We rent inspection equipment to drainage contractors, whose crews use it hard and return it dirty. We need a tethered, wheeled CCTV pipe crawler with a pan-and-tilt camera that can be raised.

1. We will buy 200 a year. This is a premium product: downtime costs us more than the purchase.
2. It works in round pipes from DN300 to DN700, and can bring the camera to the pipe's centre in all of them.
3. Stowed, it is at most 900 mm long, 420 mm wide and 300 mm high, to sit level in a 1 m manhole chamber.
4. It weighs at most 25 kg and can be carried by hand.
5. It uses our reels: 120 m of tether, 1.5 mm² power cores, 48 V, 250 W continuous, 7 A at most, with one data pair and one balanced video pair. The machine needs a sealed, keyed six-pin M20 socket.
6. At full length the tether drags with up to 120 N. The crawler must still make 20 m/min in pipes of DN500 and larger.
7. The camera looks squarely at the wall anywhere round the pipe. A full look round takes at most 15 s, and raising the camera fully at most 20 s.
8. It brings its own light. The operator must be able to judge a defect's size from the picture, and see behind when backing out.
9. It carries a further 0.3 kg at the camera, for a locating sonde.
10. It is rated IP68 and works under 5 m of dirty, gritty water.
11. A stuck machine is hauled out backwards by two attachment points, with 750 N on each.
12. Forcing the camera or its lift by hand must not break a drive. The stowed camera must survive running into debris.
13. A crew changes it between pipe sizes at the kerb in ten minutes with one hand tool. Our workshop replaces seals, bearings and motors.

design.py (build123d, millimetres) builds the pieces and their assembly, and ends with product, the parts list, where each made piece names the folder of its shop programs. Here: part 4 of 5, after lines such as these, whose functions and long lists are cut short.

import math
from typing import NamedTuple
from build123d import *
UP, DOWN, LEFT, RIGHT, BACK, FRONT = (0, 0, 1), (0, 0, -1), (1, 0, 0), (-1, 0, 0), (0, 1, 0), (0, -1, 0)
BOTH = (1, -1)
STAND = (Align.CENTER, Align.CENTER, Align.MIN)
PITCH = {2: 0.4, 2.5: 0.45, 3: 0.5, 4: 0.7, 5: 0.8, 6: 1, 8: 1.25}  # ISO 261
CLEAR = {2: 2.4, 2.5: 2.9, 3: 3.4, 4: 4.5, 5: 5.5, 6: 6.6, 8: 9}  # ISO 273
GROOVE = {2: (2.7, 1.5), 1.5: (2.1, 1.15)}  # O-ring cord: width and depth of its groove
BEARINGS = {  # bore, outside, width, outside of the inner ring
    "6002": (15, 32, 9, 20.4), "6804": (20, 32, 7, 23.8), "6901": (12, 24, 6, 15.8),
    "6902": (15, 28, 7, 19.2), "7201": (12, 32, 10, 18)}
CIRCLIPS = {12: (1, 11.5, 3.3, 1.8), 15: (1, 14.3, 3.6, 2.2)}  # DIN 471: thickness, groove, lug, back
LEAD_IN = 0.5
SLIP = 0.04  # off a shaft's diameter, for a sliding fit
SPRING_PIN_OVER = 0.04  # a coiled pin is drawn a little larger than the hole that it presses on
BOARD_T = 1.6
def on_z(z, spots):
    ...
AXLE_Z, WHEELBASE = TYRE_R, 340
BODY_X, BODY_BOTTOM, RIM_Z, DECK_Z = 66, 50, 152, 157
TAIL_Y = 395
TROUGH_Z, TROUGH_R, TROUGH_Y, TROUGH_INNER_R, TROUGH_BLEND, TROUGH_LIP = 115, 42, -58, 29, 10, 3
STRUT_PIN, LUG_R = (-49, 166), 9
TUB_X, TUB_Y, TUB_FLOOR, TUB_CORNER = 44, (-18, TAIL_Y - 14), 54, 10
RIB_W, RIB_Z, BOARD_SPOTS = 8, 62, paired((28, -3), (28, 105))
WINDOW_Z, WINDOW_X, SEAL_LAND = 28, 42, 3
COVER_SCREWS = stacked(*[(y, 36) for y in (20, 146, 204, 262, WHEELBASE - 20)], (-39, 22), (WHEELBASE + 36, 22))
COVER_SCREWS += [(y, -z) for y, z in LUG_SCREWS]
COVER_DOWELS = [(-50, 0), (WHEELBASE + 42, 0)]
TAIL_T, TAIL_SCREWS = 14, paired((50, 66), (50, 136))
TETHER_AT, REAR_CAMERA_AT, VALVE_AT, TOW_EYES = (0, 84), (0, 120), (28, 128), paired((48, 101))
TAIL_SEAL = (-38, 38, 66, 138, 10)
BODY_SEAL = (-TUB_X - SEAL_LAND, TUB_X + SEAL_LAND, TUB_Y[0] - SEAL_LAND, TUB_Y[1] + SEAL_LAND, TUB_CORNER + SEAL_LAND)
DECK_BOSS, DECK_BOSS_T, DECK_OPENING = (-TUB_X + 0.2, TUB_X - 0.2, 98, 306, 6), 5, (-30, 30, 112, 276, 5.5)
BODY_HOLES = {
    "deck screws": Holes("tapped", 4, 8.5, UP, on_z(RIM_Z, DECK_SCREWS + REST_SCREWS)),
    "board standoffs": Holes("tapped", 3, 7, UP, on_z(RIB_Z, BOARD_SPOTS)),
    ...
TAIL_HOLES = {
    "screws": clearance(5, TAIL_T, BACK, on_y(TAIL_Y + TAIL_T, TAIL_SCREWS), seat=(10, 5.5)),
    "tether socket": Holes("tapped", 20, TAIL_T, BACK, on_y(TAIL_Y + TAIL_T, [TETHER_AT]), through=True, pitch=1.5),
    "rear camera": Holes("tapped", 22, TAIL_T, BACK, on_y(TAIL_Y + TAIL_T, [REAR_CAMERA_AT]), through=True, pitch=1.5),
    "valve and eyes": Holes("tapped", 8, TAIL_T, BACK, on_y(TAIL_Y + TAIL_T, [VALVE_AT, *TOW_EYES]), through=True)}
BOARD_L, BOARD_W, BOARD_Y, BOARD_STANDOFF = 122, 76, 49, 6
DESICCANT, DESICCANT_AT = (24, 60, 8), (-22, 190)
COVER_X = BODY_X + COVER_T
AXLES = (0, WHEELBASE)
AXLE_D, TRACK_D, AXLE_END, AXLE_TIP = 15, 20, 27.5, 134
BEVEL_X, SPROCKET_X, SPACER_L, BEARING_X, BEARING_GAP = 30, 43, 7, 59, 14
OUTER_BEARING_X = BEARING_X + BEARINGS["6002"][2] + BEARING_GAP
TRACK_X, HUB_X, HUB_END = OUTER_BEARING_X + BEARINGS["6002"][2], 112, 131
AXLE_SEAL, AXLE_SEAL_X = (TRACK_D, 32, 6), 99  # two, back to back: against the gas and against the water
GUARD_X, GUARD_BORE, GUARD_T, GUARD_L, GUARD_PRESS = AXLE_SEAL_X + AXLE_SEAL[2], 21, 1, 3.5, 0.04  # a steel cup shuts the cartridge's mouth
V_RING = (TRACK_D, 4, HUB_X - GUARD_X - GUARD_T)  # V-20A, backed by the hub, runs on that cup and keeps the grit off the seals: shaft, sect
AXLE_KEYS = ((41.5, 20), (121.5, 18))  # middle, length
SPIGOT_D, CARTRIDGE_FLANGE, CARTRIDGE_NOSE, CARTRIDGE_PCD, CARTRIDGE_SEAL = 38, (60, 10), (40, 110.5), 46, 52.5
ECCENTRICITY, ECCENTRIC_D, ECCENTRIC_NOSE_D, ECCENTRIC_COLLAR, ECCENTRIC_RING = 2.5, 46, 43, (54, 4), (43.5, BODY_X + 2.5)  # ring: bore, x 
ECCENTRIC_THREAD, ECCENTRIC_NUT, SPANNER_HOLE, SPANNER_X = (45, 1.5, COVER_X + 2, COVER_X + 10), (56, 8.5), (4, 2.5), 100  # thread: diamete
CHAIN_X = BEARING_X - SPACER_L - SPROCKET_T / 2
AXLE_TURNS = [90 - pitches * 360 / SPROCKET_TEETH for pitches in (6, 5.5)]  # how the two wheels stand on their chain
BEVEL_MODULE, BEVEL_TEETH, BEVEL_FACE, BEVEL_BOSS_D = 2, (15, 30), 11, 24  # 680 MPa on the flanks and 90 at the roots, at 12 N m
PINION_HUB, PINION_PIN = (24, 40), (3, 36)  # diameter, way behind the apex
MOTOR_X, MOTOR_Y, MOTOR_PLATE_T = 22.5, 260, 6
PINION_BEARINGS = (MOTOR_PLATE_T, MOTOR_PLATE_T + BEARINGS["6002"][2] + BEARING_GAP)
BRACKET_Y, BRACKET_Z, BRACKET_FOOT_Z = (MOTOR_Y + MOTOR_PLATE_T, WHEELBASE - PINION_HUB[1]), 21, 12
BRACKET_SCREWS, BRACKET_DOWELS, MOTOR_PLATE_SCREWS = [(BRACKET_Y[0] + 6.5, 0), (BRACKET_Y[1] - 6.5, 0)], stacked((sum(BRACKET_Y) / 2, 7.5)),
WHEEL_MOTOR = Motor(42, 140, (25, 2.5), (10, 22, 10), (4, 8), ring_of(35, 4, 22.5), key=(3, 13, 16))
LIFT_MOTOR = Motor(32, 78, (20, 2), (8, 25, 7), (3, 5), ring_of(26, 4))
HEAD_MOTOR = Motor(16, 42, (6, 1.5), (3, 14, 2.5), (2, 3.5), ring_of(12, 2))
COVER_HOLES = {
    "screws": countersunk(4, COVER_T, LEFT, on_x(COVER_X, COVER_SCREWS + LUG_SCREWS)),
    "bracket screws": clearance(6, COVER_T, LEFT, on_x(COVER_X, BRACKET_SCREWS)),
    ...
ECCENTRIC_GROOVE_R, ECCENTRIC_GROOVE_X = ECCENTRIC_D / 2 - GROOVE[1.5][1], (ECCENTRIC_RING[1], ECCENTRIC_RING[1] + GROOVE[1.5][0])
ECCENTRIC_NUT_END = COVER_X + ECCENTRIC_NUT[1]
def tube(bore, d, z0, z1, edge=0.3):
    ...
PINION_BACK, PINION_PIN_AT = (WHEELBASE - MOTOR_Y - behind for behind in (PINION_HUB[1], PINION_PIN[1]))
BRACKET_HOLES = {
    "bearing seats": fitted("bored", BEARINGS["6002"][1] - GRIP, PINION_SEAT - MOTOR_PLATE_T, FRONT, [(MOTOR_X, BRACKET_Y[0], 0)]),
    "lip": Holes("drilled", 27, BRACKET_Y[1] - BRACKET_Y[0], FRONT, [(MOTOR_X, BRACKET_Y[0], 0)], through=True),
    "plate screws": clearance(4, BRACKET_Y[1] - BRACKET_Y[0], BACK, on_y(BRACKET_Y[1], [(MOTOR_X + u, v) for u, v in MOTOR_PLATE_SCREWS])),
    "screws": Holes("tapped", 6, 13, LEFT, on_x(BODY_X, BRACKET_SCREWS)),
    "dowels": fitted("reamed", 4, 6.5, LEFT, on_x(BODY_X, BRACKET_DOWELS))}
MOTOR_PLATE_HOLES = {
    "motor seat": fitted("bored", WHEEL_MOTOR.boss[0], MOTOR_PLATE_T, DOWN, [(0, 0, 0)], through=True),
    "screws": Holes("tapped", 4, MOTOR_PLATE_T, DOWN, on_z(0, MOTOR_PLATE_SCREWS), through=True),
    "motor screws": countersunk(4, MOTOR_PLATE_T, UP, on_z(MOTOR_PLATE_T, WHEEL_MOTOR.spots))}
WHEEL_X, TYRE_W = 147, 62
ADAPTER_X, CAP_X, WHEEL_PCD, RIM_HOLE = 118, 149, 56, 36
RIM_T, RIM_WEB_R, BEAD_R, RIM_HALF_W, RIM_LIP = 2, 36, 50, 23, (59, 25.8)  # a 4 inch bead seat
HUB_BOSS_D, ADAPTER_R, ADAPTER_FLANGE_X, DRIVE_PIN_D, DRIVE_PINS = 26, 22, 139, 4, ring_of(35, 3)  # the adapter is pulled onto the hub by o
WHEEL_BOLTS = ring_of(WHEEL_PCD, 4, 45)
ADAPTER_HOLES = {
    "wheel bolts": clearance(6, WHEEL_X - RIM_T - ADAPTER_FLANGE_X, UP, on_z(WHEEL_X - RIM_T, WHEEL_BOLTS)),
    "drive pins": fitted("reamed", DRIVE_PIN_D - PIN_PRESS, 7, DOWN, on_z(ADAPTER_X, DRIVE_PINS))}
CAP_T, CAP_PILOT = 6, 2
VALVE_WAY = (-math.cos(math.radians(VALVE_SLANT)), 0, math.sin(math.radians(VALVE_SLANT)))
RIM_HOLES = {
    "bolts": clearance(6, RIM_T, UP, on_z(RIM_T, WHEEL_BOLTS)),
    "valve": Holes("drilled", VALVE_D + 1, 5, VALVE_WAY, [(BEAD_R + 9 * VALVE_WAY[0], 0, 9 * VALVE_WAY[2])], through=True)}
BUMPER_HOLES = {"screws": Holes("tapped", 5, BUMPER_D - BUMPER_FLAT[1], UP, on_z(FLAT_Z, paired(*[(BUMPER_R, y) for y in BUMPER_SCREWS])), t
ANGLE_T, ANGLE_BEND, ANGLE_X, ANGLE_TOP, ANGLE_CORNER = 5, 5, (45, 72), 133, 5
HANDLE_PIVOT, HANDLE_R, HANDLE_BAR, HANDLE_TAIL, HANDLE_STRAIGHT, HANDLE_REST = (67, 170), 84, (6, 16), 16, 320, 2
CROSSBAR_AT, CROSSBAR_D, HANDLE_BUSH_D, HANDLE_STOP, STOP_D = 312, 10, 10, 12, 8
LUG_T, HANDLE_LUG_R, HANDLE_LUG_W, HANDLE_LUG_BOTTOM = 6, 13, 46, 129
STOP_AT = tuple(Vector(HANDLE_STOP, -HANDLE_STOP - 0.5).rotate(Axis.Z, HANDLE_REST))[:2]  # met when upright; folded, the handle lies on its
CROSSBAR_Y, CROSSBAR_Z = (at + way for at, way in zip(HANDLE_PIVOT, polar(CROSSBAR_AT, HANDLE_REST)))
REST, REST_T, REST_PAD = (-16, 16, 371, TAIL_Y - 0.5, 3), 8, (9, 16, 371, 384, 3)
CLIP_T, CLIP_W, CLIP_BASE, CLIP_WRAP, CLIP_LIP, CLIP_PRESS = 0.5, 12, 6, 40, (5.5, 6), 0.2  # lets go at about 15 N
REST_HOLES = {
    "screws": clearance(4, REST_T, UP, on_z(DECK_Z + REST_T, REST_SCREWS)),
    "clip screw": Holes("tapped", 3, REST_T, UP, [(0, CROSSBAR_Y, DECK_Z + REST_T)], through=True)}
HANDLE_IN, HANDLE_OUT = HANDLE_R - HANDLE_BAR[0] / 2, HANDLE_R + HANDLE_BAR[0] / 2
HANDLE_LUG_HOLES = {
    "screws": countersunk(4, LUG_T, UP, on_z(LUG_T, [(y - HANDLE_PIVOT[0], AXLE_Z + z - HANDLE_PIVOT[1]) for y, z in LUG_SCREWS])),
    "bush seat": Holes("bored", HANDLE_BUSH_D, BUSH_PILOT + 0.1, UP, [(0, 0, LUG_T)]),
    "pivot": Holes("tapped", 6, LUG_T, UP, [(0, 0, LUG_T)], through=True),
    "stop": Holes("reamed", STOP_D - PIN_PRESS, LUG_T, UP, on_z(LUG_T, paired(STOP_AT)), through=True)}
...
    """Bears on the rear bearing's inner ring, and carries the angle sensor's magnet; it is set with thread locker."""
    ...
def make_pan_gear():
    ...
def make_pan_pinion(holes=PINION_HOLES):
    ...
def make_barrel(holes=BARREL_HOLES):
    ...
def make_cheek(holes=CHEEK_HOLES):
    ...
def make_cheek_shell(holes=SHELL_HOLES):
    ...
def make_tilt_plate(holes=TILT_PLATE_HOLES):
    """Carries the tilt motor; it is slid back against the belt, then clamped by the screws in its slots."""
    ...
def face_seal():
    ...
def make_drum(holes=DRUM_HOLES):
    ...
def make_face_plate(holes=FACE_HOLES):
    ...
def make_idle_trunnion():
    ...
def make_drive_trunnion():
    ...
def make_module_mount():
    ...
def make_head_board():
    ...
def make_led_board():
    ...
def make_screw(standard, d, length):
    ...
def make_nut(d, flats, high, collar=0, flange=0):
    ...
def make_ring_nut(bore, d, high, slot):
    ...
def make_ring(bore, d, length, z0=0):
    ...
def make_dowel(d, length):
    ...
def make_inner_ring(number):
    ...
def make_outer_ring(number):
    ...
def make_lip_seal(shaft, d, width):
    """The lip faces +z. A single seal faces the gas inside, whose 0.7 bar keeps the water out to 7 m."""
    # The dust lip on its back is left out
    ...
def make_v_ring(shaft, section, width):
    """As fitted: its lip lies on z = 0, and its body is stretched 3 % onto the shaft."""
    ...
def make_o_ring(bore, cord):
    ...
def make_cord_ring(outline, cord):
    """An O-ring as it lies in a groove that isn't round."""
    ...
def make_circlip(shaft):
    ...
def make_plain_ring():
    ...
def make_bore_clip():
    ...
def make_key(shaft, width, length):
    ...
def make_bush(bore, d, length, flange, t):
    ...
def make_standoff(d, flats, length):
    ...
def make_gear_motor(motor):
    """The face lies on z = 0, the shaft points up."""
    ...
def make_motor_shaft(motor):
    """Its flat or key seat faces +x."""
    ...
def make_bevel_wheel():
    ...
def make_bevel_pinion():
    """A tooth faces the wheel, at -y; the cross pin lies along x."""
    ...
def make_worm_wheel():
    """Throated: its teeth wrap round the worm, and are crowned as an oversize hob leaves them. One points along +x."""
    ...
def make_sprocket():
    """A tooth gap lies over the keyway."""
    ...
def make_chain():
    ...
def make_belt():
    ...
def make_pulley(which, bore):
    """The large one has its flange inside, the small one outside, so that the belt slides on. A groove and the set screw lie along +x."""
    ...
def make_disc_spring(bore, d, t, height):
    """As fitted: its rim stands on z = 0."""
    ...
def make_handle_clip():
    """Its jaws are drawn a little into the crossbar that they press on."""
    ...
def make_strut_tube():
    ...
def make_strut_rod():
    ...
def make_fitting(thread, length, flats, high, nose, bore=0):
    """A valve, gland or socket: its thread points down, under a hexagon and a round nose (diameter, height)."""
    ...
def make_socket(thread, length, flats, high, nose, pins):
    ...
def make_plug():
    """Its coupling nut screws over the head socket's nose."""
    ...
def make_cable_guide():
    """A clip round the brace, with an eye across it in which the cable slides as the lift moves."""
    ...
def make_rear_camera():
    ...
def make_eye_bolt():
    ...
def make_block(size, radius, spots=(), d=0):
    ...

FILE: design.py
def make_slip_ring():
    (d, length), (flange, t) = SLIP_RING, SLIP_FLANGE
    with BuildPart() as ring:
        revolve(half_section([(0, -5), (2.05, -5), (2.05, -length), (d / 2, -length, 0.3), (d / 2, 0), (flange / 2, 0), (flange / 2, t), (0, t)]), Axis.Z)
        with Locations(*SLIP_SCREWS):
            Cylinder(CLEAR[2] / 2, t, align=STAND, mode=Mode.SUBTRACT)
    return ring.part


def make_slip_rotor():
    end = -SLIP_RING[1] - 0.2
    return make_turned([(0, end - SLIP_ROTOR[1]), (SLIP_ROTOR[0] / 2 - SLIP, end - SLIP_ROTOR[1], 0.3), (SLIP_ROTOR[0] / 2 - SLIP, end), (2, end), (2, -5), (0, -5)])


def make_led_star():
    """Its wires come up through one of the notches, to the pads beside it."""
    with BuildPart() as star:
        with BuildSketch():
            Circle(STAR[0] / 2)
            with PolarLocations(WIRE_ASIDE, 6):
                Circle(WIRE_HOLE / 2, mode=Mode.SUBTRACT)
        extrude(amount=STAR[1])
        with Locations((0, 0, STAR[1])):
            Sphere(2.6, arc_size1=0, align=STAND)
    return star.part


def make_reflector():
    (d, high), z = REFLECTOR, STAR[1]
    with BuildPart() as reflector:
        with BuildSketch(Plane.XZ):
            with BuildLine():
                Polyline((3, z), (4.5, z), (d / 2, z + 0.7 * high), (d / 2, z + high), (d / 2 - 0.8, z + high))
                ThreePointArc((d / 2 - 0.8, z + high), (7.8, z + 0.45 * high), (3, z))
            make_face()
        revolve(axis=Axis.Z)
    return reflector.part


def make_led_lens():
    r, high = LED_LENS[0] / 2 - 0.05, LED_LENS[1]
    return make_turned([(0, 0), (r, 0), (r, high, 0.4), (2, high), (1.5, high - 2), (0, high - 2)])


def make_zoom_module():
    with BuildPart() as module:
        extrude(across(MODULE_Y[1]) * rounded(*MODULE), amount=MODULE_Y[1] - MODULE_Y[0])
        r, front = MODULE_LENS[0] / 2, MODULE_LENS[1]
        revolve(half_section([(0, MODULE_Y[0]), (r, MODULE_Y[0]), (r, front, 0.5), (r - 3, front), (r - 5, front + 2), (r - 8, front + 2), (r - 10, front + 4), (0, front + 3)], Plane.XY), Axis.Y)
        with Locations(*on_z(MODULE[2], MODULE_SCREWS)):
            Cylinder(1, 4, align=STAND, mode=Mode.SUBTRACT)
    return module.part


def make_potting():
    # It fills the channel round the wires; only its top is drawn
    with BuildPart() as resin:
        with BuildSketch(across(CARRIER_Y[0])):
            add(wire_channel())
            with Locations((0, LAMP_WIRES_Z)):
                Circle(RESIN_WELL / 2)
                Circle(SLEEVE_R, mode=Mode.SUBTRACT)
        extrude(amount=POTTING_T)
    return resin.part


# ================================================================ where things stand
FASTENERS = {  # stainless A2; set with medium thread locker where no nut locks them
    "Deck screw": ("ISO10642", 4, 12), "Cover screw": ("ISO10642", 4, 14), "Lug screw": ("ISO10642", 4, 20), "Tail screw": ("ISO4762", 5, 20),
    "Board screw": ("ISO4762", 3, 6), "Cartridge screw": ("ISO10642", 3, 12), "Wheel motor screw": ("ISO10642", 4, 12), "Bracket screw": ("ISO7380", 6, 20),
    "Motor plate screw": ("ISO4762", 4, 40), "Wheel bolt": ("ISO4762", 6, 20), "Hub screw": ("ISO10642", 6, 35),
    "Angle screw": ("ISO7380", 6, 16), "Bumper screw": ("ISO7380", 5, 12), "Handle screw": ("ISO7380", 6, 16), "Crossbar screw": ("ISO7380", 5, 16),
    "Rest screw": ("ISO4762", 4, 20), "Clip screw": ("ISO7380", 3, 6),
    "Housing screw": ("ISO4762", 3, 10), "Cap screw": ("ISO7380", 3, 10), "Block screw": ("ISO4762", 4, 20), "Flange screw": ("ISO4762", 3, 10),
    "Lift motor screw": ("ISO10642", 3, 8), "Worm set screw": ("ISO4026", 5, 5), "Sensor screw": ("ISO4762", 2, 12), "Arm screw": ("ISO7380", 6, 12),
    "Arm post screw": ("ISO7380", 5, 50), "Link post screw": ("ISO7380", 5, 20), "Foot post screw": ("ISO7380", 5, 40), "Strut post screw": ("ISO7380", 5, 30),
    "Brace screw": ("ISO7380", 5, 16), "Yoke screw": ("ISO10642", 4, 16), "Lamp fixing screw": ("ISO10642", 3, 16), "Lamp plate screw": ("ISO4762", 2.5, 8),
    "Pan plate screw": ("ISO7380", 3, 10), "Head motor screw": ("ISO10642", 2, 5), "Slip ring screw": ("ISO4762", 2, 6), "Pinion set screw": ("ISO4026", 2, 3),
    "Pan sensor screw": ("ISO4762", 2, 6), "Pan board screw": ("ISO4762", 2.5, 5), "Tilt plate screw": ("ISO4762", 2.5, 6),
    "Lid screw": ("ISO4762", 2.5, 10), "Spindle screw": ("ISO10642", 3, 10), "Cheek screw": ("ISO4762", 3, 16), "Shell screw": ("ISO4762", 2.5, 6),
    "Shell tip screw": ("ISO4762", 2.5, 10), "Pulley set screw": ("ISO4026", 2.5, 3), "Head board screw": ("ISO4762", 2.5, 5), "Face screw": ("ISO4762", 2.5, 10),
    "Mount screw": ("ISO4762", 2.5, 6), "Module screw": ("ISO4762", 2, 5), "LED board screw": ("ISO4762", 2, 5)}
COUNTS = {}


def copies(name, piece, places):
    COUNTS[name] = len(places)
    return [place * piece for place in places]


def screws(name, places):
    return copies(name, make_screw(*FASTENERS[name]), places)


def seats(frames, holes, lift=0):
    """Where the heads of screws bear in these holes, on each copy of their piece."""
    lift -= holes.seat[1] if holes.seat else 0
    return [frame * facing(spot, holes.way) * Pos(0, 0, lift) for frame in frames for spot in holes.spots]


def up(frames, *heights):
    return [frame * Pos(0, 0, z) for frame in frames for z in heights]


def flipped(frames):
    return [frame * Rot(180, 0, 0) for frame in frames]


def outward(x, spot, way=BACK):
    """A frame on each side of the robot, x out from its middle at (y, z), with z pointing outward."""
    return [Location(Plane(origin=(side * x, *spot), x_dir=way, z_dir=(side, 0, 0))) for side in BOTH]


def every(*names):
    return [f"{name}-{k + 1}" for name in names for k in range(COUNTS[name])]


def share(k, parts, *names):
    """The k-th of so many equal shares of the copies with these names."""
    return [f"{name}-{k * COUNTS[name] // parts + j + 1}" for name in names for j in range(COUNTS[name] // parts)]


def joined(how, pieces, hosts):
    """Each piece with its host; the hosts take equal shares of them."""
    return [[piece, hosts[k * len(hosts) // len(pieces)], how] for k, piece in enumerate(pieces)]


def put(pieces, way=None, travel=60, **more):
    return {"put": pieces, **({"from": list(way), "travel": travel} if way else {}), **more}


def group(name, *steps):
    return {"group": name, "steps": list(steps)}


def turned_by(frame, way):
    """A direction of a frame, as it lies in the product."""
    return [round(v, 6) for v in (frame * Pos(*way)).position - frame.position]


def made(name, material, finish, **more):
    return {name: {"folder": name.lower().replace(" ", "_"), "material": material, "finish": finish, **more}}


def bought(name, sold_as, material=None, finish=None, grams=None, **more):
    known = {"material": material, "finish": finish, "grams": grams}
    return {name: {"bought": sold_as, **{word: value for word, value in known.items() if value}, **more}}


def thread(male, d, start, end, pitch=None):
    return {"male": male, "d": d, "pitch": pitch or PITCH[d], "from": list(start), "to": list(end)}


def gear_motor(name, motor, sold_as, grams):
    d, deep = motor.thread
    tapped = [thread(False, d, (x, y, 0), (x, y, -deep)) for x, y in motor.spots]
    return {**bought(name, sold_as, "steel", "steel", grams, threads=tapped), **bought(f"{name} shaft", sold_as, "steel C45", "steel")}


def bearing(name, number):
    return {**bought(f"{name} outer", f"BEARING {number}"), **bought(f"{name} inner", f"BEARING {number}")}


def cord_ring(name, outline, cord):
    bore = round(outline.wire().length / math.pi - cord)
    return bought(name, f"O-ring {bore} x {cord}, nitrile", "rubber NBR", "black rubber")


def cable(d, *points, finish="black rubber"):
    """points: (body, place) or (body, place, direction); without a direction it runs on from its neighbours."""
    through = []
    for k, (body, spot, *way) in enumerate(points):
        before, after = Vector(points[max(k - 1, 0)][1]), Vector(points[min(k + 1, len(points) - 1)][1])
        through.append([body, [round(v, 2) for v in spot], [round(v, 3) for v in Vector(way[0] if way else after - before).normalized()]])
    return {"d": d, "finish": finish, "through": through}


if __name__ == "__main__":
    HERE, SIDEWAYS = [Pos()], Location(Plane.YZ)
    LENGTHWISE = Location(Plane(origin=(0, 0, 0), x_dir=UP, z_dir=BACK))
    SIDES = [Pos(0, 0, AXLE_Z), Pos(0, 0, AXLE_Z) * Rot(0, 180, 0)]  # left, right
    STUBS = [side * Pos(0, y, 0) * SIDEWAYS for side in SIDES for y in AXLES]  # left front, left rear, right front, right rear
    FRONT_STUBS, REAR_STUBS = STUBS[::2], STUBS[1::2]
    ECCENTRIC_SEATS = [stub * Pos(-ECCENTRICITY, 0, 0) for stub in FRONT_STUBS]
    HUBS = [stub * Rot(0, 0, AXLE_TURNS[k % 2]) for k, stub in enumerate(STUBS)]
    WHEELS = up(HUBS, WHEEL_X)
    VALVES = [wheel * facing((BEAD_R, 0, 0), VALVE_WAY) for wheel in WHEELS]
    MOTORS = [side * Pos(MOTOR_X, MOTOR_Y, 0) * LENGTHWISE for side in SIDES]
    PINIONS = flipped(up(MOTORS, WHEELBASE - MOTOR_Y))
    KEY_W, KEY_AT, KEY_L = WHEEL_MOTOR.key
    TAIL = Pos(0, TAIL_Y + TAIL_T, 0)
    PORTS = [TAIL * facing((x, 0, z), BACK) for x, z in (TETHER_AT, REAR_CAMERA_AT, VALVE_AT)]
    DRIVE_BOARD = Pos(0, BOARD_Y, RIB_Z + BOARD_STANDOFF)
    CONTROL_BOARD = Pos(0, BOARD_Y, RIM_Z - DECK_BOSS_T) * Rot(0, 180, 0)  # it hangs under the deck, and comes out with the lift
    BOARD_POSTS = [Pos(x, y, 0) for x, y in BOARD_SPOTS]
    HANDLE = Pos(0, *HANDLE_PIVOT) * Rot(HANDLE_REST, 0, 0)
    CLIP = Pos(0, CROSSBAR_Y, DECK_Z + REST_T)
    LUGS = [Location(Plane(origin=(side * COVER_X, *HANDLE_PIVOT), x_dir=(0, side, 0), z_dir=(side, 0, 0))) for side in BOTH]
    ARM_WAY = (0, *along_arm((0, 0), 1))
    SHAFT = outward(0, LIFT_AT, ARM_WAY)
    CAPS = [Location(Plane(origin=(0, *LIFT_AT), x_dir=(0, side, 0), z_dir=(side, 0, 0))) for side in BOTH]
    ARMS, LINKS = up(SHAFT, ARM_X), outward(LINK_X, REAR_AT, ARM_WAY)
    GUIDE = Pos(GUIDE_X, *along_arm(REAR_AT, BRACE_AT)) * Rot(-GUIDE_LEAN, 0, 0)
    BLOCK = Pos(0, LIFT_AT[0], WORM_Z)
    WORMS = [BLOCK * LENGTHWISE]
    LIFT_MOTORS = up(WORMS, BLOCK_Y[0] - FLANGE_T)
    STRUT_WAY = (0, STRUT_TOP[0] - STRUT_PIN[0], STRUT_TOP[1] - STRUT_PIN[1])
    STRUTS = outward(STRUT_X, STRUT_PIN, STRUT_WAY)
    ARM_POSTS, LINK_POSTS, FOOT_POSTS = outward(CARRIER_X, ARM_TOP), outward(CARRIER_X, LINK_TOP), outward(HOUSING_X, REAR_AT)
    STRUT_POSTS = outward(TROUGH_R, STRUT_PIN) + outward(LINK_X + LINK_T, STRUT_TOP)
    POST_ENDS = [up(frames, profile[-1][1]) for frames, profile in ((ARM_POSTS, ARM_POST), (LINK_POSTS, LINK_POST), (FOOT_POSTS, FOOT_POST), (STRUT_POSTS, STRUT_POST))]
    PAN_Z = ARM_TOP[1] - PAN_DROP
    HEAD = [Pos(0, ARM_TOP[0], PAN_Z)]
    PAN = [HEAD[0] * LENGTHWISE]
    SLIP_SEAT, PAN_BOARD_SEAT = ([HEAD[0] * Location(across(y)) * Rot(0, 180, 0)] for y in (PAN_PLATE_Y[2], CAVITY_FLOOR + PAN_BOARD_BOSS[1]))
    PAN_PINIONS = [PAN[0] * Pos(PAN_MOTOR_Z, 0, 0) * Rot(0, 0, 180 / PAN_TEETH[0])]
    HEAD_PORTS = [HEAD[0] * facing(spot, BACK) for spot in ((0, CARRIER_Y[1] + LID_T, SOCKET_Z), (0, LID_BOSS[1], 0))]
    YOKE_FACE = HEAD[0] * Location(across(YOKE_Y))
    POD_SEATS = [YOKE_FACE * Pos(x, z) * Rot(0, 0, turn) for (x, z), turn in zip(PODS, (0, 180))]
    LAMP_FLOORS = [YOKE_FACE * Pos(x, z, YOKE_Y - LAMP_Y - LAMP_DEPTH) for x, z in LAMPS] + up(POD_SEATS, POD_MOUTH - LAMP_DEPTH)
    GLASS_Z, SEAL_H = LAMP_DEPTH - GLASS_SEAT[1], GROOVE[1.5][1]
    CHEEKS = [HEAD[0], HEAD[0] * Rot(0, 180, 0)]  # with the tilt drive, with the head board
    TRUNNIONS = [cheek * Pos(0, TILT_Y, 0) * SIDEWAYS for cheek in CHEEKS]
    TILT_MOTOR = TRUNNIONS[0] * Pos(BELT_CENTRES, 0, 0)
    TILT_SEAT = up([TILT_MOTOR], CHEEK_X[0])
    PULLEYS = [frame * Rot(0, 0, turn) for frame, turn in zip((TRUNNIONS[0], TILT_MOTOR), PULLEY_TURNS)]
    BOARD_SEAT = CHEEKS[1] * Location(Plane(origin=(HEAD_BOARD_X, HEAD_BOARD_Y, 0), x_dir=BACK, z_dir=LEFT))
    DRUM = [HEAD[0] * Pos(0, TILT_Y, 0)]
    FACE_BACK = DRUM[0] * Location(across(FACE_Y[1]))
    LED_BOARDS = [FACE_BACK * Rot(0, 0, turn) * Pos(0, 0, -BOARD_T) for turn in (0, 180)]

    assembly = Compound(children=[
        *copies("Body", make_body(), HERE),  # Body
        *copies("Deck", make_deck(), HERE),  # Deck
        *copies("Deck seal", make_cord_ring(rounded(*BODY_SEAL), 2), up(HERE, RIM_Z - GROOVE[2][1] / 2)),  # Deck seal
        *screws("Deck screw", seats(HERE, DECK_HOLES["screws"])),  # Deck screw
        *copies("Tail plate", make_tail_plate(), HERE),  # Tail plate
        *copies("Tail seal", make_cord_ring(rounded(*TAIL_SEAL), 2), [Location(across(TAIL_Y + GROOVE[2][1] / 2))]),  # Tail seal
        *screws("Tail screw", seats(HERE, TAIL_HOLES["screws"])),  # Tail screw
        *copies("Tether socket", make_socket(20, 18, 27, 6, (24, 14), 6), up(PORTS[:1], 1.5)),  # Tether socket
        *copies("Tether socket seal", make_ring(20.7, 28, 1.5), PORTS[:1]),  # Tether socket seal
        *copies("Rear camera", make_rear_camera(), up(PORTS[1:2], 2)),  # Rear camera
        *copies("Rear camera seal", make_ring(22.7, 30, 2), PORTS[1:2]),  # Rear camera seal
        *copies("Fill valve", make_fitting(8, 5, 13, 4, (10, 10)), up([PORTS[2], HEAD_PORTS[1]], 1)),  # Fill valve
        *copies("Fill valve seal", make_ring(8.7, 14, 1), [PORTS[2], HEAD_PORTS[1]]),  # Fill valve seal
        *copies("Tow eye", make_eye_bolt(), [TAIL * Pos(x, 0, z) * LENGTHWISE for x, z in TOW_EYES]),  # Tow eye
        *copies("Lower standoff", make_standoff(3, 5.5, BOARD_STANDOFF), up(BOARD_POSTS, RIB_Z)),  # Lower standoff
        *copies("Drive board", make_drive_board(), [DRIVE_BOARD]),  # Drive board
        *copies("Control board", make_control_board(), [CONTROL_BOARD]),  # Control board
        *screws("Board screw", [board * Pos(x, y - BOARD_Y, BOARD_T) for board in (DRIVE_BOARD, CONTROL_BOARD) for x, y in BOARD_SPOTS]),  # Board screw
        *copies("Desiccant", make_block(DESICCANT, 3), [Pos(*DESICCANT_AT, TUB_FLOOR)]),  # Desiccant

        *copies("Side cover", make_side_cover(), SIDES),  # Side cover
        *copies("Cover seal", make_cord_ring(window(SEAL_LAND), 2), up(FRONT_STUBS, BODY_X - GROOVE[2][1] / 2)),  # Cover seal
        *copies("Cover dowel", make_dowel(4, 10), [stub * Pos(y, z, BODY_X - 6) for stub in FRONT_STUBS for y, z in COVER_DOWELS]),  # Cover dowel
        *screws("Cover screw", [stub * Pos(y, side * z, COVER_X) for stub, side in zip(FRONT_STUBS, BOTH) for y, z in COVER_SCREWS]),  # Cover screw
        *copies("Cartridge", make_cartridge(), REAR_STUBS),  # Cartridge
        *copies("Cartridge seal", make_o_ring(CARTRIDGE_SEAL, 1.5), up(REAR_STUBS, COVER_X - SEAL_H / 2)),  # Cartridge seal
        *screws("Cartridge screw", seats(SIDES, COVER_HOLES["cartridge screws"])),  # Cartridge screw
        *copies("Eccentric", make_eccentric(), FRONT_STUBS),  # Eccentric
        *copies("Eccentric seal", make_o_ring(ECCENTRIC_RING[0], 1.5), up(ECCENTRIC_SEATS, sum(ECCENTRIC_GROOVE_X) / 2)),  # Eccentric seal
        *copies("Eccentric nut", make_eccentric_nut(), ECCENTRIC_SEATS),  # Eccentric nut
        *copies("Axle bearing outer", make_outer_ring("6002"), up(STUBS, BEARING_X, OUTER_BEARING_X)),  # Axle bearing outer
        *copies("Axle bearing inner", make_inner_ring("6002"), up(STUBS, BEARING_X, OUTER_BEARING_X)),  # Axle bearing inner

        *copies("Bore circlip", make_bore_clip(), up(STUBS, TRACK_X)),  # Bore circlip
        *copies("Axle seal", make_lip_seal(*AXLE_SEAL), [at * Rot(turn, 0, 0) for at in up(STUBS, AXLE_SEAL_X) for turn in (180, 0)]),  # Axle seal
        *copies("Seal guard", make_seal_guard(), up(STUBS, GUARD_X)),  # Seal guard
        *copies("V-ring", make_v_ring(*V_RING), up(HUBS, GUARD_X + GUARD_T)),  # V-ring
        *copies("Axle", make_axle(), HUBS),  # Axle
        *copies("Spacer", make_spacer(), up(HUBS, BEARING_X - SPACER_L)),  # Spacer
        *copies("Bearing spacer", make_bearing_spacer(), up(HUBS, OUTER_BEARING_X - BEARING_GAP) + up(MOTORS, PINION_BEARINGS[1] - BEARING_GAP)),  # Bearing spacer
        *copies("Sprocket key", make_key(AXLE_D, 5, AXLE_KEYS[0][1]), up(HUBS, AXLE_KEYS[0][0])),  # Sprocket key
        *copies("Wheel key", make_key(AXLE_D, 5, AXLE_KEYS[1][1]), up(HUBS, AXLE_KEYS[1][0])),  # Wheel key
        *copies("Sprocket", make_sprocket(), HUBS),  # Sprocket
        *copies("Front spacer", make_front_spacer(), HUBS[::2]),  # Front spacer
        *copies("Bevel wheel", make_bevel_wheel(), up(HUBS[1::2], MOTOR_X)),  # Bevel wheel
        *copies("Axle circlip", make_circlip(AXLE_D), up(HUBS, BEVEL_X - CIRCLIPS[AXLE_D][0])),  # Axle circlip
        *copies("Chain", make_chain(), up(FRONT_STUBS, CHAIN_X)),  # Chain
        *copies("Motor bracket", make_motor_bracket(), SIDES),  # Motor bracket
        *copies("Bracket dowel", make_dowel(4, 10), [stub * Pos(y, z, BODY_X - 6) for stub in FRONT_STUBS for y, z in BRACKET_DOWELS]),  # Bracket dowel
        *screws("Bracket screw", [stub * Pos(y, z, COVER_X + 1) for stub in FRONT_STUBS for y, z in BRACKET_SCREWS]),  # Bracket screw
        *copies("Screw seal", make_ring(6.7, 11, 1), seats(SIDES, COVER_HOLES["bracket screws"])),  # Screw seal
        *copies("Wheel motor", make_gear_motor(WHEEL_MOTOR), MOTORS),  # Wheel motor
        *copies("Wheel motor shaft", make_motor_shaft(WHEEL_MOTOR), MOTORS),  # Wheel motor shaft
        *copies("Motor plate", make_motor_plate(), MOTORS),  # Motor plate
        *screws("Wheel motor screw", seats(MOTORS, MOTOR_PLATE_HOLES["motor screws"])),  # Wheel motor screw
        *screws("Motor plate screw", seats(SIDES, BRACKET_HOLES["plate screws"])),  # Motor plate screw
        *copies("Pinion key", make_key(WHEEL_MOTOR.shaft[0], KEY_W, KEY_L), up(MOTORS, KEY_AT)),  # Pinion key
        *copies("Pinion shaft", make_pinion_shaft(), MOTORS),  # Pinion shaft
        *copies("Pinion bearing outer", make_outer_ring("6002"), up(MOTORS, *PINION_BEARINGS)),  # Pinion bearing outer
        *copies("Pinion bearing inner", make_inner_ring("6002"), up(MOTORS, *PINION_BEARINGS)),  # Pinion bearing inner
        *copies("Pinion circlip", make_circlip(AXLE_D), up(MOTORS, PINION_BEARINGS[0] - CIRCLIPS[AXLE_D][0])),  # Pinion circlip
        *copies("Bevel pinion", make_bevel_pinion(), PINIONS),  # Bevel pinion
        *copies("Pinion pin", make_dowel(PINION_PIN[0] + SPRING_PIN_OVER, PINION_HUB[0]), [motor * facing((-PINION_HUB[0] / 2, 0, PINION_PIN_AT), LEFT) for motor in MOTORS]),  # Pinion pin
        *copies("Chain guide", make_chain_guide(), [stub * Pos(sum(BRACKET_Y) / 2, 0, 0) for stub in FRONT_STUBS]),  # Chain guide

        *copies("Inner hub", make_inner_hub(), HUBS),  # Inner hub
        *copies("Inner tyre", make_inner_tyre(), HUBS),  # Inner tyre
        *copies("Hub circlip", make_circlip(AXLE_D), up(HUBS, HUB_END)),  # Hub circlip
        *copies("Hub adapter", make_hub_adapter(), HUBS),  # Hub adapter
        *copies("Drive pin", make_dowel(DRIVE_PIN_D, 12), seats(HUBS, ADAPTER_HOLES["drive pins"], -6.5)),  # Drive pin
        *copies("Rim half", make_rim_half(), [wheel * Rot(turn, 0, 0) for wheel in WHEELS for turn in (180, 0)]),  # Rim half
        *copies("Tyre", make_tyre(), WHEELS),  # Tyre
        *copies("Inner tube", make_inner_tube(), WHEELS),  # Inner tube
        *copies("Valve stem", make_valve_stem(), VALVES),  # Valve stem
        *copies("Valve cap", make_valve_cap(), VALVES),  # Valve cap
        *screws("Wheel bolt", flipped([hub * Pos(x, y, ADAPTER_FLANGE_X) for hub in HUBS for x, y in WHEEL_BOLTS])),  # Wheel bolt
        *copies("Wheel washer", make_ring(6.4, 12, 1.6), seats(WHEELS, RIM_HOLES["bolts"])),  # Wheel washer
        *copies("Wheel nut", make_nut(6, 10, 5.2, 1.8), seats(WHEELS, RIM_HOLES["bolts"], 1.6)),  # Wheel nut
        *copies("Hub cap", make_hub_cap(), up(HUBS, CAP_X)),  # Hub cap
        *screws("Hub screw", up(HUBS, CAP_X + CAP_T)),  # Hub screw

        *copies("Bumper", make_bumper(), HERE),  # Bumper
        *copies("Left angle", make_left_angle(), HERE),  # Left angle
        *copies("Right angle", make_right_angle(), HERE),  # Right angle
        *screws("Bumper screw", seats(HERE, BUMPER_HOLES["screws"], ANGLE_T)),  # Bumper screw
        *screws("Angle screw", seats(HERE, BODY_HOLES["bumper screws"], ANGLE_T)),  # Angle screw
        *copies("Handle lug", make_handle_lug(), LUGS),  # Handle lug
        *screws("Lug screw", seats(LUGS, HANDLE_LUG_HOLES["screws"])),  # Lug screw
        *copies("Stop pin", make_dowel(STOP_D, 12), [lug * Pos(side * STOP_AT[0], STOP_AT[1], 0) for lug, side in zip(LUGS, BOTH)]),  # Stop pin
        *copies("Handle", make_handle(), [HANDLE]),  # Handle
        *copies("Crossbar", make_crossbar(), [HANDLE * Pos(0, CROSSBAR_AT, 0) * SIDEWAYS]),  # Crossbar
        *screws("Crossbar screw", [HANDLE * at for at in outward(HANDLE_OUT, (CROSSBAR_AT, 0))]),  # Crossbar screw
        *copies("Handle bush", make_handle_bush(), up(LUGS, LUG_T)),  # Handle bush
        *copies("Handle washer", make_ring(6.4, 18, 1.6), up(LUGS, LUG_T + BUSH_L)),  # Handle washer
        *screws("Handle screw", up(LUGS, LUG_T + BUSH_L + 1.6)),  # Handle screw
        *copies("Handle rest", make_handle_rest(), HERE),  # Handle rest
        *screws("Rest screw", seats(HERE, REST_HOLES["screws"])),  # Rest screw
        *copies("Handle clip", make_handle_clip(), [CLIP]),  # Handle clip
        *screws("Clip screw", up([CLIP], CLIP_T)),  # Clip screw

        *copies("Lift housing", make_lift_housing(), HERE),  # Lift housing
        *copies("Housing seal", make_cord_ring(rounded(*HOUSING_SEAL), 1.5), up(HERE, DECK_Z + SEAL_H / 2)),  # Housing seal
        *screws("Housing screw", seats(HERE, DECK_HOLES["housing screws"], HOUSING_FLANGE_T)),  # Housing screw
        *copies("Cable gland", make_fitting(12, 6, 14, 9, (13, 9), 6), [Pos(0, GLAND_Y, CABLE_POCKET_Z + 1.5)]),  # Cable gland
        *copies("M12 seal", make_ring(12.7, 18, 1.5), [Pos(0, GLAND_Y, CABLE_POCKET_Z), HEAD_PORTS[0]]),  # M12 seal
        *copies("Lift shaft", make_lift_shaft(), SHAFT[:1]),  # Lift shaft
        *copies("Lift key", make_key(AXLE_D, 5, LIFT_KEY_L), SHAFT[:1]),  # Lift key
        *copies("Worm wheel", make_worm_wheel(), SHAFT[:1]),  # Worm wheel
        *copies("Clutch hub", make_clutch_hub(), SHAFT[:1]),  # Clutch hub
        *copies("Clutch plate", make_clutch_plate(), up(SHAFT[:1], CLUTCH_SPRING_X)),  # Clutch plate
        *copies("Clutch spring", make_disc_spring(*CLUTCH_SPRING), flipped(up(SHAFT[:1], CLUTCH_SPRING_X))),  # Clutch spring
        *copies("Clutch nut", make_ring_nut(CLUTCH_D, *CLUTCH_NUT[:2], CLUTCH_SLOT), flipped(up(SHAFT[:1], CLUTCH_NUT_X))),  # Clutch nut
        *copies("Ring magnet", make_ring(MAGNET[0] + 0.05, *MAGNET[1:]), up(SHAFT[:1], LIFT_MAGNET_X) + up(PAN, SPINDLE_END - MAGNET[2])),  # Ring magnet
        *copies("Lift bearing outer", make_outer_ring("6902"), up(CAPS, LIFT_BEARING_X)),  # Lift bearing outer
        *copies("Lift bearing inner", make_inner_ring("6902"), up(CAPS, LIFT_BEARING_X)),  # Lift bearing inner
        *copies("Lift circlip", make_circlip(AXLE_D), up(SHAFT, CAP_IN)),  # Lift circlip
        *copies("Shaft cap", make_shaft_cap(), CAPS),  # Shaft cap
        *copies("Cap ring", make_o_ring(LAMP_RING + 0.5, 1.5), up(CAPS, CAP_RING_X + 1)),  # Cap ring
        *copies("Lift seal", make_lip_seal(LIFT_TRACK_D, *CAP_SEAL[1:]), flipped(up(CAPS, HOUSING_X + CAP_FLANGE_T - 1))),  # Lift seal
        *screws("Cap screw", seats(CAPS, SHAFT_CAP_HOLES["screws"])),  # Cap screw
        *copies("Worm block", make_worm_block(), [BLOCK]),  # Worm block
        *screws("Block screw", flipped(seats([BLOCK], BLOCK_HOLES["screws"], -BLOCK_WING))),  # Block screw
        *copies("Worm", make_worm(), WORMS),  # Worm
        *screws("Worm set screw", seats(WORMS, WORM_HOLES["set screw"], MOTOR_FLAT + FASTENERS["Worm set screw"][2] - WORM_COLLAR / 2)),  # Worm set screw
        *copies("Worm bearing outer", make_outer_ring("7201"), up(WORMS, *WORM_BEARINGS)),  # Worm bearing outer
        *copies("Worm bearing inner", make_inner_ring("7201"), up(WORMS, *WORM_BEARINGS)),  # Worm bearing inner
        *copies("Worm shim", make_ring(*WORM_SHIM), up(WORMS, BLOCK_Y[0])),  # Worm shim
        *copies("Motor flange", make_motor_flange(), [BLOCK * Pos(0, BLOCK_Y[0], 0)]),  # Motor flange
        *screws("Flange screw", seats([BLOCK], BLOCK_HOLES["flange screws"], FLANGE_T)),  # Flange screw
        *copies("Lift motor", make_gear_motor(LIFT_MOTOR), LIFT_MOTORS),  # Lift motor
        *copies("Lift motor shaft", make_motor_shaft(LIFT_MOTOR), [LIFT_MOTORS[0] * Rot(0, 0, 180)]),  # Lift motor shaft
        *screws("Lift motor screw", seats([BLOCK * Pos(0, BLOCK_Y[0], 0)], FLANGE_HOLES["motor screws"])),  # Lift motor screw
        *copies("Lift sensor", make_block(SENSOR, 1, [(x - SENSOR_X, y) for x, y in SENSOR_SCREWS], CLEAR[2]), [BLOCK * Pos(SENSOR_X, 0, BLOCK_Z)]),  # Lift sensor
        *screws("Sensor screw", seats([BLOCK], BLOCK_HOLES["sensor screws"], SENSOR[2])),  # Sensor screw

        *copies("Front arm", make_front_arm(), ARMS),  # Front arm
        *copies("Arm washer", make_ring(6.4, 18, 1.6), up(ARMS, ARM_T)),  # Arm washer
        *screws("Arm screw", up(ARMS, ARM_T + 1.6)),  # Arm screw
        *copies("Rear arm", make_rear_arm(), LINKS),  # Rear arm
        *copies("Brace", make_brace(), outward(0, along_arm(REAR_AT, BRACE_AT))[:1]),  # Brace
        *copies("Cable guide", make_cable_guide(), [GUIDE]),  # Cable guide
        *screws("Brace screw", seats(LINKS, LINK_HOLES["brace"])),  # Brace screw
        *copies("Bush", make_bush(*BUSH), outward(ARM_X, ARM_TOP) + outward(LINK_X, LINK_TOP) + outward(LINK_FOOT_X, REAR_AT)),  # Bush
        *copies("Arm post", make_arm_post(), ARM_POSTS),  # Arm post
        *copies("Link post", make_link_post(), LINK_POSTS),  # Link post
        *copies("Foot post", make_foot_post(), FOOT_POSTS),  # Foot post
        *copies("Strut post", make_strut_post(), STRUT_POSTS),  # Strut post
        *copies("Post washer", make_ring(5.3, 15, 1), sum(POST_ENDS, [])),  # Post washer
        *screws("Arm post screw", up(POST_ENDS[0], 1)),  # Arm post screw
        *screws("Link post screw", up(POST_ENDS[1], 1)),  # Link post screw
        *screws("Foot post screw", up(POST_ENDS[2], 1)),  # Foot post screw
        *screws("Strut post screw", up(POST_ENDS[3], 1)),  # Strut post screw
        *copies("Strut nut", make_nut(5, 8, 5, flange=11.8), flipped(outward(LINK_X, STRUT_TOP))),  # Strut nut
        *copies("Strut tube", make_strut_tube(), STRUTS),  # Strut tube
        *copies("Strut rod", make_strut_rod(), STRUTS),  # Strut rod

        *copies("Carrier", make_carrier(), HEAD),  # Carrier
        *copies("Pan seal", make_lip_seal(*PAN_SEAL), up(PAN, YOKE_Y + LEAD_IN)),  # Pan seal
        *copies("Pan bearing outer", make_outer_ring("6804"), up(PAN, *PAN_BEARINGS)),  # Pan bearing outer
        *copies("Pan bearing inner", make_inner_ring("6804"), up(PAN, *PAN_BEARINGS)),  # Pan bearing inner
        *copies("Pan retaining ring", make_plain_ring(), up(PAN, PAN_BEARINGS[0] + BEARINGS["6804"][2])),  # Pan retaining ring
        *copies("Pan spacer", make_pan_spacer(), up(PAN, PAN_SPRING_Y - PAN_SPACER_L) + flipped(up(PAN, PAN_BEARINGS[1]))),  # Pan spacer
        *copies("Pan plate", make_pan_plate(), HEAD),  # Pan plate
        *screws("Pan plate screw", seats(HEAD, PAN_PLATE_HOLES["screws"])),  # Pan plate screw
        *copies("Head motor", make_gear_motor(HEAD_MOTOR), [HEAD[0] * Location(across(PAN_MOTOR_Y)) * Pos(0, PAN_MOTOR_Z), *TILT_SEAT]),  # Head motor
        *copies("Head motor shaft", make_motor_shaft(HEAD_MOTOR), flipped(up(PAN_PINIONS, PAN_MOTOR_Y)) + up(PULLEYS[1:], CHEEK_X[0])),  # Head motor shaft
        *screws("Head motor screw", seats(HEAD, PAN_PLATE_HOLES["motor screws"]) + seats(TILT_SEAT, TILT_PLATE_HOLES["motor screws"])),  # Head motor screw
        *copies("Pan pinion", make_pan_pinion(), PAN_PINIONS),  # Pan pinion
        *screws("Pinion set screw", seats(PAN_PINIONS, PINION_HOLES["set screw"], -0.5)),  # Pinion set screw
        *copies("Slip ring", make_slip_ring(), SLIP_SEAT),  # Slip ring
        *copies("Slip ring rotor", make_slip_rotor(), SLIP_SEAT),  # Slip ring rotor
        *screws("Slip ring screw", [SLIP_SEAT[0] * Pos(x, y, SLIP_FLANGE[1]) for x, y in SLIP_SCREWS]),  # Slip ring screw
        *copies("Pan sensor", make_block(PAN_SENSOR, 1, [(x, 0) for x, z in PAN_SENSOR_SCREWS], CLEAR[2]), [SLIP_SEAT[0] * Pos(0, PAN_SENSOR_SCREWS[0][1])]),  # Pan sensor
        *screws("Pan sensor screw", seats(HEAD, PAN_PLATE_HOLES["sensor screws"], PAN_SENSOR[2])),  # Pan sensor screw
        *copies("Pan board", make_pan_board(), PAN_BOARD_SEAT),  # Pan board
        *screws("Pan board screw", seats(HEAD, CARRIER_HOLES["board screws"], BOARD_T)),  # Pan board screw
        *copies("Carrier lid", make_carrier_lid(), HEAD),  # Carrier lid
        *copies("Lid seal", make_cord_ring(carrier_seal(), 1.5), [HEAD[0] * Location(across(CARRIER_Y[1] + SEAL_H / 2))]),  # Lid seal
        *screws("Lid screw", seats(HEAD, CARRIER_HOLES["lid screws"], LID_T)),  # Lid screw
        *copies("Head socket", make_socket(12, 7, 15, 3, (12, 7), 8), up(HEAD_PORTS[:1], 1.5)),  # Head socket
        *copies("Head plug", make_plug(), up(HEAD_PORTS[:1], 4.5)),  # Head plug
        *copies("Lamp yoke", make_lamp_yoke(), HEAD),  # Lamp yoke
        *copies("Wire sleeve", make_wire_sleeve(), [PAN[0] * Pos(LAMP_WIRES_Z, 0, 0)]),  # Wire sleeve
        *copies("Sleeve ring", make_o_ring(SLEEVE_RING, 1.5), [PAN[0] * Pos(LAMP_WIRES_Z, 0, SLEEVE_RING_Y + 1)]),  # Sleeve ring
        *copies("Potting", make_potting(), HEAD),  # Potting
        *screws("Yoke screw", seats(HEAD, YOKE_HOLES["screws"])),  # Yoke screw
        *copies("Wire ring", make_o_ring(WIRE_RING, 1.5), [YOKE_FACE * Pos(x, z, -SEAL_H / 2) for x, z in LAMP_WIRES]),  # Wire ring
        *copies("Lamp housing", make_lamp_housing(), HEAD),  # Lamp housing
        *copies("Lamp plate", make_lamp_plate(), HEAD),  # Lamp plate
        *screws("Lamp plate screw", seats(HEAD, LAMP_PLATE_HOLES["screws"])),  # Lamp plate screw
        *copies("Pod", make_pod(), POD_SEATS),  # Pod
        *copies("Bezel", make_bezel(), POD_SEATS),  # Bezel
        *screws("Lamp fixing screw", seats(HEAD, YOKE_HOLES["lamp screws"])),  # Lamp fixing screw
        *copies("Lamp LED", make_led_star(), LAMP_FLOORS),  # Lamp LED
        *copies("Lamp reflector", make_reflector(), LAMP_FLOORS),  # Lamp reflector
        *copies("Lamp glass", make_turned(tube(0, GLASS[0], 0, GLASS[1])), up(LAMP_FLOORS, GLASS_Z + SEAL_H)),  # Lamp glass
        *copies("Glass seal", make_o_ring(LAMP_RING, 1.5), up(LAMP_FLOORS, GLASS_Z + SEAL_H / 2)),  # Glass seal

        *copies("Spindle", make_spindle(), PAN),  # Spindle
        *copies("Spindle ring", make_o_ring(SPINDLE_RING, 1.5), up(PAN, SPINDLE_Y - SEAL_H / 2)),  # Spindle ring
        *screws("Spindle screw", seats(PAN, SPINDLE_HOLES["screws"])),  # Spindle screw
        *copies("Pan key", make_key(20, *PAN_KEY), up(PAN, *PAN_KEYS_Y)),  # Pan key
        *copies("Pan spring", make_disc_spring(*PAN_SPRING), flipped(up(PAN, PAN_GEAR_Y[0]))),  # Pan spring
        *copies("Pan gear", make_pan_gear(), PAN),  # Pan gear
        *copies("Pan nut", make_pan_nut(), up(PAN, PAN_NUT_Y)),  # Pan nut

        *copies("Barrel", make_barrel(), HEAD),  # Barrel
        *copies("Head desiccant", make_block(HEAD_DESICCANT, 3), [HEAD[0] * Pos(0, sum(BARREL_ROOM[:2]) / 2, BARREL_ROOM[2])]),  # Head desiccant
        *copies("Barrel seal", make_cord_ring(rounded(*BARREL_SEAL), 1.5), [cheek * Location(beside(BARREL_FLAT_X - SEAL_H / 2)) for cheek in CHEEKS]),  # Barrel seal
        *copies("Cheek", make_cheek(), CHEEKS),  # Cheek
        *copies("Cheek dowel", make_dowel(3, 8), seats(CHEEKS, CHEEK_HOLES["dowels"], -3)),  # Cheek dowel
        *screws("Cheek screw", seats(CHEEKS, CHEEK_HOLES["screws"])),  # Cheek screw
        *copies("Cheek shell", make_cheek_shell(), CHEEKS),  # Cheek shell
        *copies("Shell seal", make_cord_ring(rounded(*CHEEK_SEAL), 1.5), [cheek * Location(beside(CHEEK_X[1] - SEAL_H / 2)) for cheek in CHEEKS]),  # Shell seal
        *screws("Shell screw", seats(CHEEKS, SHELL_HOLES["screws"])),  # Shell screw
        *screws("Shell tip screw", seats(CHEEKS, SHELL_HOLES["tip screw"])),  # Shell tip screw
        *copies("Tilt seal", make_lip_seal(*TILT_SEAL), up(TRUNNIONS, CHEEK_BOSS[1] + 1)),  # Tilt seal
        *copies("Tilt bearing outer", make_outer_ring("6901"), up(TRUNNIONS, TILT_BEARING_X)),  # Tilt bearing outer
        *copies("Tilt bearing inner", make_inner_ring("6901"), up(TRUNNIONS, TILT_BEARING_X)),  # Tilt bearing inner
        *copies("Tilt circlip", make_circlip(12), up(TRUNNIONS, TILT_CLIP_X)),  # Tilt circlip
        *copies("Tilt pulley", make_pulley(0, PULLEY_BORE + SLIP), PULLEYS[:1]),  # Tilt pulley
        *copies("Tilt spring", make_disc_spring(*TILT_SPRING), up(TRUNNIONS[:1], TILT_SPRING_X)),  # Tilt spring
        *copies("Tilt shim", make_ring(*TILT_SHIM), up(TRUNNIONS[:1], TILT_NUT_X - TILT_SHIM[2])),  # Tilt shim
        *copies("Tilt nut", make_nut(PULLEY_BORE, *TILT_NUT[:2]), up(PULLEYS[:1], TILT_NUT_X, TILT_NUT_X + TILT_NUT[1])),  # Tilt nut
        *copies("Tilt magnet", make_ring(TILT_MAGNET[0] + 0.05, *TILT_MAGNET[1:]), up(TRUNNIONS[1:], TILT_MAGNET_X)),  # Tilt magnet
        *copies("Tilt plate", make_tilt_plate(), TILT_SEAT),  # Tilt plate
        *screws("Tilt plate screw", seats(HEAD, CHEEK_HOLES["plate screws"], TILT_PLATE_T)),  # Tilt plate screw
        *copies("Motor pulley", make_pulley(1, HEAD_MOTOR.shaft[0]), PULLEYS[1:]),  # Motor pulley
        *screws("Pulley set screw", [PULLEYS[1] * facing((HEAD_MOTOR.shaft[2] - HEAD_MOTOR.shaft[0] / 2 + FASTENERS["Pulley set screw"][2], 0, PULLEY_SCREW_X), LEFT)]),  # Pulley set screw
        *copies("Tilt belt", make_belt(), up(TRUNNIONS[:1], BELT_X)),  # Tilt belt
        *copies("Head board", make_head_board(), [BOARD_SEAT]),  # Head board
        *screws("Head board screw", seats(CHEEKS[1:], CHEEK_HOLES["board screws"], BOARD_T)),  # Head board screw
        *copies("Drum", make_drum(), DRUM),  # Drum
        *copies("Drive trunnion", make_drive_trunnion(), PULLEYS[:1]),  # Drive trunnion
        *copies("Idle trunnion", make_idle_trunnion(), TRUNNIONS[1:]),  # Idle trunnion
        *copies("Face plate", make_face_plate(), DRUM),  # Face plate
        *copies("Face seal", make_cord_ring(face_seal(), 1.5), up([FACE_BACK], -SEAL_H / 2)),  # Face seal
        *copies("Face dowel", make_dowel(3, 8), seats(DRUM, DRUM_HOLES["dowels"], -5.5)),  # Face dowel
        *screws("Face screw", seats(DRUM, FACE_HOLES["screws"])),  # Face screw
        *copies("Lens window", make_turned(tube(0, LENS_GLASS[0], -LENS_GLASS[1], 0)), up([FACE_BACK], FACE_Y[1] - LENS_GLASS_Y)),  # Lens window
        *copies("LED lens", make_led_lens(), [FACE_BACK * Pos(x, z, 3) for x, z in FACE_LEDS]),  # LED lens
        *copies("Laser", make_turned(tube(0, LASER[0] - SLIP, -LASER[1], 0)), [FACE_BACK * Pos(x, z, FACE_T - 0.3) for x, z in LASERS]),  # Laser
        *copies("LED board", make_led_board(), LED_BOARDS),  # LED board
        *screws("LED board screw", seats(DRUM, FACE_HOLES["board screws"], BOARD_T)),  # LED board screw
        *copies("Module mount", make_module_mount(), DRUM),  # Module mount
        *screws("Mount screw", seats(DRUM, FACE_HOLES["mount screws"], MOUNT_T)),  # Mount screw
        *copies("Zoom module", make_zoom_module(), DRUM),  # Zoom module
        *screws("Module screw", [DRUM[0] * facing((x, y, MODULE[2] - MOUNT_T), DOWN) for x, y in MODULE_SCREWS]),  # Module screw
    ])

    AL, SS, BAR, NBR = "aluminium 6061-T6", "stainless steel 304", "stainless steel 316", "rubber NBR"
    pieces = {}
    for name in ("Body", "Deck", "Tail plate", "Side cover", "Cartridge", "Eccentric", "Spacer", "Front spacer", "Motor bracket", "Inner hub", "Hub adapter", "Hub cap",
                 "Lift housing", "Shaft cap", "Worm block", "Motor flange", "Carrier", "Carrier lid", "Lamp yoke", "Lamp housing", "Lamp plate", "Pod", "Bezel",
                 "Wire sleeve", "Pan plate", "Barrel", "Cheek", "Cheek shell", "Drum", "Face plate", "Bearing spacer", "Motor plate", "Handle rest",
                 "Handle", "Front arm", "Rear arm"):
        pieces |= made(name, AL, "aluminium")
    for name in ("Bumper", "Left angle", "Right angle", "Handle lug", "Tilt plate", "Module mount"):
        pieces |= made(name, SS, "stainless steel")
    for name in ("Eccentric nut", "Seal guard", "Crossbar", "Handle bush", "Brace", "Arm post", "Link post", "Foot post", "Strut post"):
        pieces |= made(name, BAR, "stainless steel")
    for name in ("Axle", "Lift shaft", "Spindle", "Drive trunnion", "Idle trunnion"):  # their seal tracks are plunge ground and hard chromed
        pieces |= made(name, BAR, "stainless steel")
    for name in ("Clutch hub", "Clutch plate"):
        pieces |= made(name, "alloy steel 42CrMo4", "blackened steel")
    pieces |= made("Pan nut", "brass C360", "brass")
    for name in ("Drive board", "Control board", "Pan board", "Head board", "LED board"):
        pieces |= made(name, "FR4", "green")
    pieces["Pod"]["threads"] = [thread(True, BEZEL_THREAD, (0, 0, POD_THREAD[0]), (0, 0, POD_THREAD[1]), 1)]
    pieces["Bezel"]["threads"] = [thread(False, BEZEL_THREAD, (0, 0, POD_L - BEZEL_L), (0, 0, POD_THREAD[1]), 1)]
    for name, male, end in (("Eccentric", True, ECCENTRIC_THREAD[3]), ("Eccentric nut", False, ECCENTRIC_NUT_END)):
        pieces[name]["threads"] = [thread(male, ECCENTRIC_THREAD[0], *[(-ECCENTRICITY * male, 0, x) for x in (ECCENTRIC_THREAD[2], end)], ECCENTRIC_THREAD[1])]
    pieces["Spindle"]["threads"] = [thread(True, PAN_THREAD[0], (0, 0, SPINDLE_END - PAN_THREAD[2]), (0, 0, SPINDLE_END), PAN_THREAD[1])]
    pieces["Pan nut"]["threads"] = [thread(False, PAN_THREAD[0], (0, 0, 0), (0, 0, PAN_NUT_L), PAN_THREAD[1])]
    for name, (standard, d, length) in FASTENERS.items():
        pieces |= bought(name, f"{standard} M{d}x{length}", "stainless steel 304", "stainless steel")
    for name, sold_as in {
            "Wheel washer": "ISO7089 M6", "Wheel nut": "ISO7040 M6",
            "Cover dowel": "ISO2338 4x10", "Bracket dowel": "ISO2338 4x10", "Stop pin": f"ISO2338 {STOP_D}x12", "Drive pin": "ISO2338 4x12",
            "Cheek dowel": "ISO2338 3x8", "Face dowel": "ISO2338 3x8", "Handle washer": "large washer ISO7093 M6, 18 x 1.6, stainless",
            "Arm washer": "large washer ISO7093 M6, 18 x 1.6, stainless", "Post washer": "large washer ISO7093 M5, 15 x 1, stainless"}.items():
        pieces |= bought(name, sold_as, SS, "stainless steel")
    for name, bore in {"Cartridge seal": CARTRIDGE_SEAL, "Cap ring": LAMP_RING + 0.5, "Wire ring": WIRE_RING, "Glass seal": LAMP_RING, "Spindle ring": SPINDLE_RING,
                       "Sleeve ring": SLEEVE_RING, "Eccentric seal": ECCENTRIC_RING[0]}.items():
        pieces |= bought(name, f"ORING {bore}x1.5", NBR, "black rubber")
    for name, size in {"Screw seal": "M6, 6.7 x 11 x 1", "Fill valve seal": "M8, 8.7 x 14 x 1", "M12 seal": "M12, 12.7 x 18 x 1.5",
                       "Tether socket seal": "M20, 20.7 x 28 x 1.5", "Rear camera seal": "M22, 22.7 x 30 x 2"}.items():
        pieces |= bought(name, f"bonded seal {size}, nitrile, stainless ring", SS, "stainless steel")
    for name, size in {"Axle seal": AXLE_SEAL, "Lift seal": CAP_SEAL, "Pan seal": PAN_SEAL, "Tilt seal": TILT_SEAL}.items():
        pieces |= bought(name, "rotary shaft seal {} x {} x {}, with dust lip, for 1 bar, nbr".format(*size), NBR, "black rubber")
    for name, d in {"Axle circlip": AXLE_D, "Hub circlip": AXLE_D, "Pinion circlip": AXLE_D, "Lift circlip": AXLE_D, "Tilt circlip": 12}.items():
        t, floor, *_ = CIRCLIPS[d]
        sold_as = f"shaft circlip DIN 471 {d} x {t}, groove {floor} x {t + 0.1:.1f}"
        if name == "Hub circlip":  # it lies outside the seals
            pieces |= bought(name, f"{sold_as}, stainless", "stainless spring steel 301", "stainless steel", flexible=True)
        else:
            pieces |= bought(name, sold_as, "spring steel", "blackened steel", flexible=True)
    for name, (w, length) in {"Sprocket key": (5, AXLE_KEYS[0][1]), "Wheel key": (5, AXLE_KEYS[1][1]), "Pan key": PAN_KEY}.items():
        pieces |= bought(name, f"parallel key DIN6885 A {w} x {w} x {length}, stainless", "stainless steel 316", "steel")
    for name, size in {"Ring magnet": MAGNET, "Tilt magnet": TILT_MAGNET}.items():
        grams = round(0.0059 * (size[1] ** 2 - size[0] ** 2) * size[2], 1)
        pieces |= bought(name, "ring magnet {} x {} x {}, neodymium N42, two poles across its diameter".format(*size), "neodymium magnet", "nickel", grams)
    TUBE, STRUT = "inner tube 200 x 62, butyl, with a slanted brass valve", f"gas spring with eyes 8/18, stainless, stroke {STRUT_STROKE}, length {STRUT_OPEN}, 80 N"
    BEVELS, LAMP = "bevel gears module {}, {} and {} teeth, face {}, case-hardened".format(BEVEL_MODULE, *BEVEL_TEETH, BEVEL_FACE), "LED lamp 3 W, 700 mA, on a 20 mm star with reflector"
    SLIP_UNIT, THRUST = "capsule slip ring 12.5 mm, 8 ways, 2 A", "angular contact ball bearing 7201 B, 12 x 32 x 10, static rating 3.8 kN"
    ANGLE_SENSOR = "absolute Hall angle sensor for a two-pole ring, 12 bit, pulse-width output, potted, 3.3 V"
    pieces |= {
        **made("Chain guide", "acetal (POM)", "black plastic"), **made("Inner tyre", "rubber NR", "black rubber"), **made("Rim half", "aluminium 5754", "#e8480e paint"),
        **made("Worm", "alloy steel 42CrMo4", "steel"), **made("Pinion shaft", "alloy steel 42CrMo4", "steel"), **made("Pan gear", "brass C360", "brass"),
        **made("Pan pinion", "stainless steel 303", "stainless steel"), **made("Pan spacer", "stainless steel 303", "stainless steel"),
        **cord_ring("Deck seal", rounded(*BODY_SEAL), 2), **cord_ring("Tail seal", rounded(*TAIL_SEAL), 2), **cord_ring("Cover seal", window(SEAL_LAND), 2),
        **cord_ring("Housing seal", rounded(*HOUSING_SEAL), 1.5), **cord_ring("Lid seal", carrier_seal(), 1.5), **cord_ring("Barrel seal", rounded(*BARREL_SEAL), 1.5),
        **cord_ring("Shell seal", rounded(*CHEEK_SEAL), 1.5), **cord_ring("Face seal", face_seal(), 1.5),
        **bearing("Axle bearing", "6002"), **bearing("Lift bearing", "6902"), **bearing("Pinion bearing", "6002"), **bearing("Pan bearing", "6804"), **bearing("Tilt bearing", "6901"),
        **bought("Worm bearing outer", THRUST, "bearing steel 100Cr6", "steel", 26), **bought("Worm bearing inner", THRUST, "bearing steel 100Cr6", "steel", 11),
        **bought("Worm wheel", f"throated worm wheel, module {WORM_MODULE}, {WORM_TEETH} teeth, single start, right hand, bore {CLUTCH_D}, web faced to {WHEEL_WEB}", "phosphor bronze", "bronze"),
        **gear_motor("Wheel motor", WHEEL_MOTOR, "planetary gear motor 42 mm, 48 V, 90 W, 96 rpm, 6.3 N m, encoder", 780),
        **gear_motor("Lift motor", LIFT_MOTOR, "planetary gear motor 32 mm, 12 V, 18 W, 20 rpm, 2.5 N m", 290),
        **gear_motor("Head motor", HEAD_MOTOR, "planetary gear motor 16 mm, 12 V, 3 W, 15 rpm, 0.4 N m, encoder", 42),
        **bought("Bore circlip", "bore circlip DIN 472 32 x 1.2, groove 33.7 x 1.3", "spring steel", "blackened steel", flexible=True),
        **bought("Pan retaining ring", "constant-section retaining ring without lugs, for a 32 bore, groove 33.7 x 1.3", "spring steel", "blackened steel", flexible=True),
        **bought("V-ring", f"V-ring seal V-{TRACK_D}A, nitrile", NBR, "black rubber"),
        **bought("Lift key", f"parallel key DIN6885 A 5 x 5 x {LIFT_KEY_L}", "steel C45", "steel"),
        **bought("Clutch spring", "disc spring DIN 2093 A 50, 50 x 25.4 x 3, 4.1 high when free, 7500 N as fitted", "spring steel", "blackened steel"),
        **bought("Clutch nut", "slotted ring nut M{} x {}, 4 slots, {} x {}".format(CLUTCH_D, CLUTCH_NUT[2], *CLUTCH_NUT[:2]), "steel C45", "blackened steel",
                 threads=[thread(False, CLUTCH_D, (0, 0, 0), (0, 0, CLUTCH_NUT[1]), CLUTCH_NUT[2])]),
        **bought("Worm shim", "set of shim rings DIN 988, 22 x 32, 0.1 to 1 thick, chosen at assembly", "spring steel", "steel"),
        **bought("Tilt nut", "thin panel nut M10x0.75, hexagon 12, 2 thick, brass", "brass", "brass", threads=[thread(False, PULLEY_BORE, (0, 0, 0), (0, 0, TILT_NUT[1]), TILT_NUT[2])]),
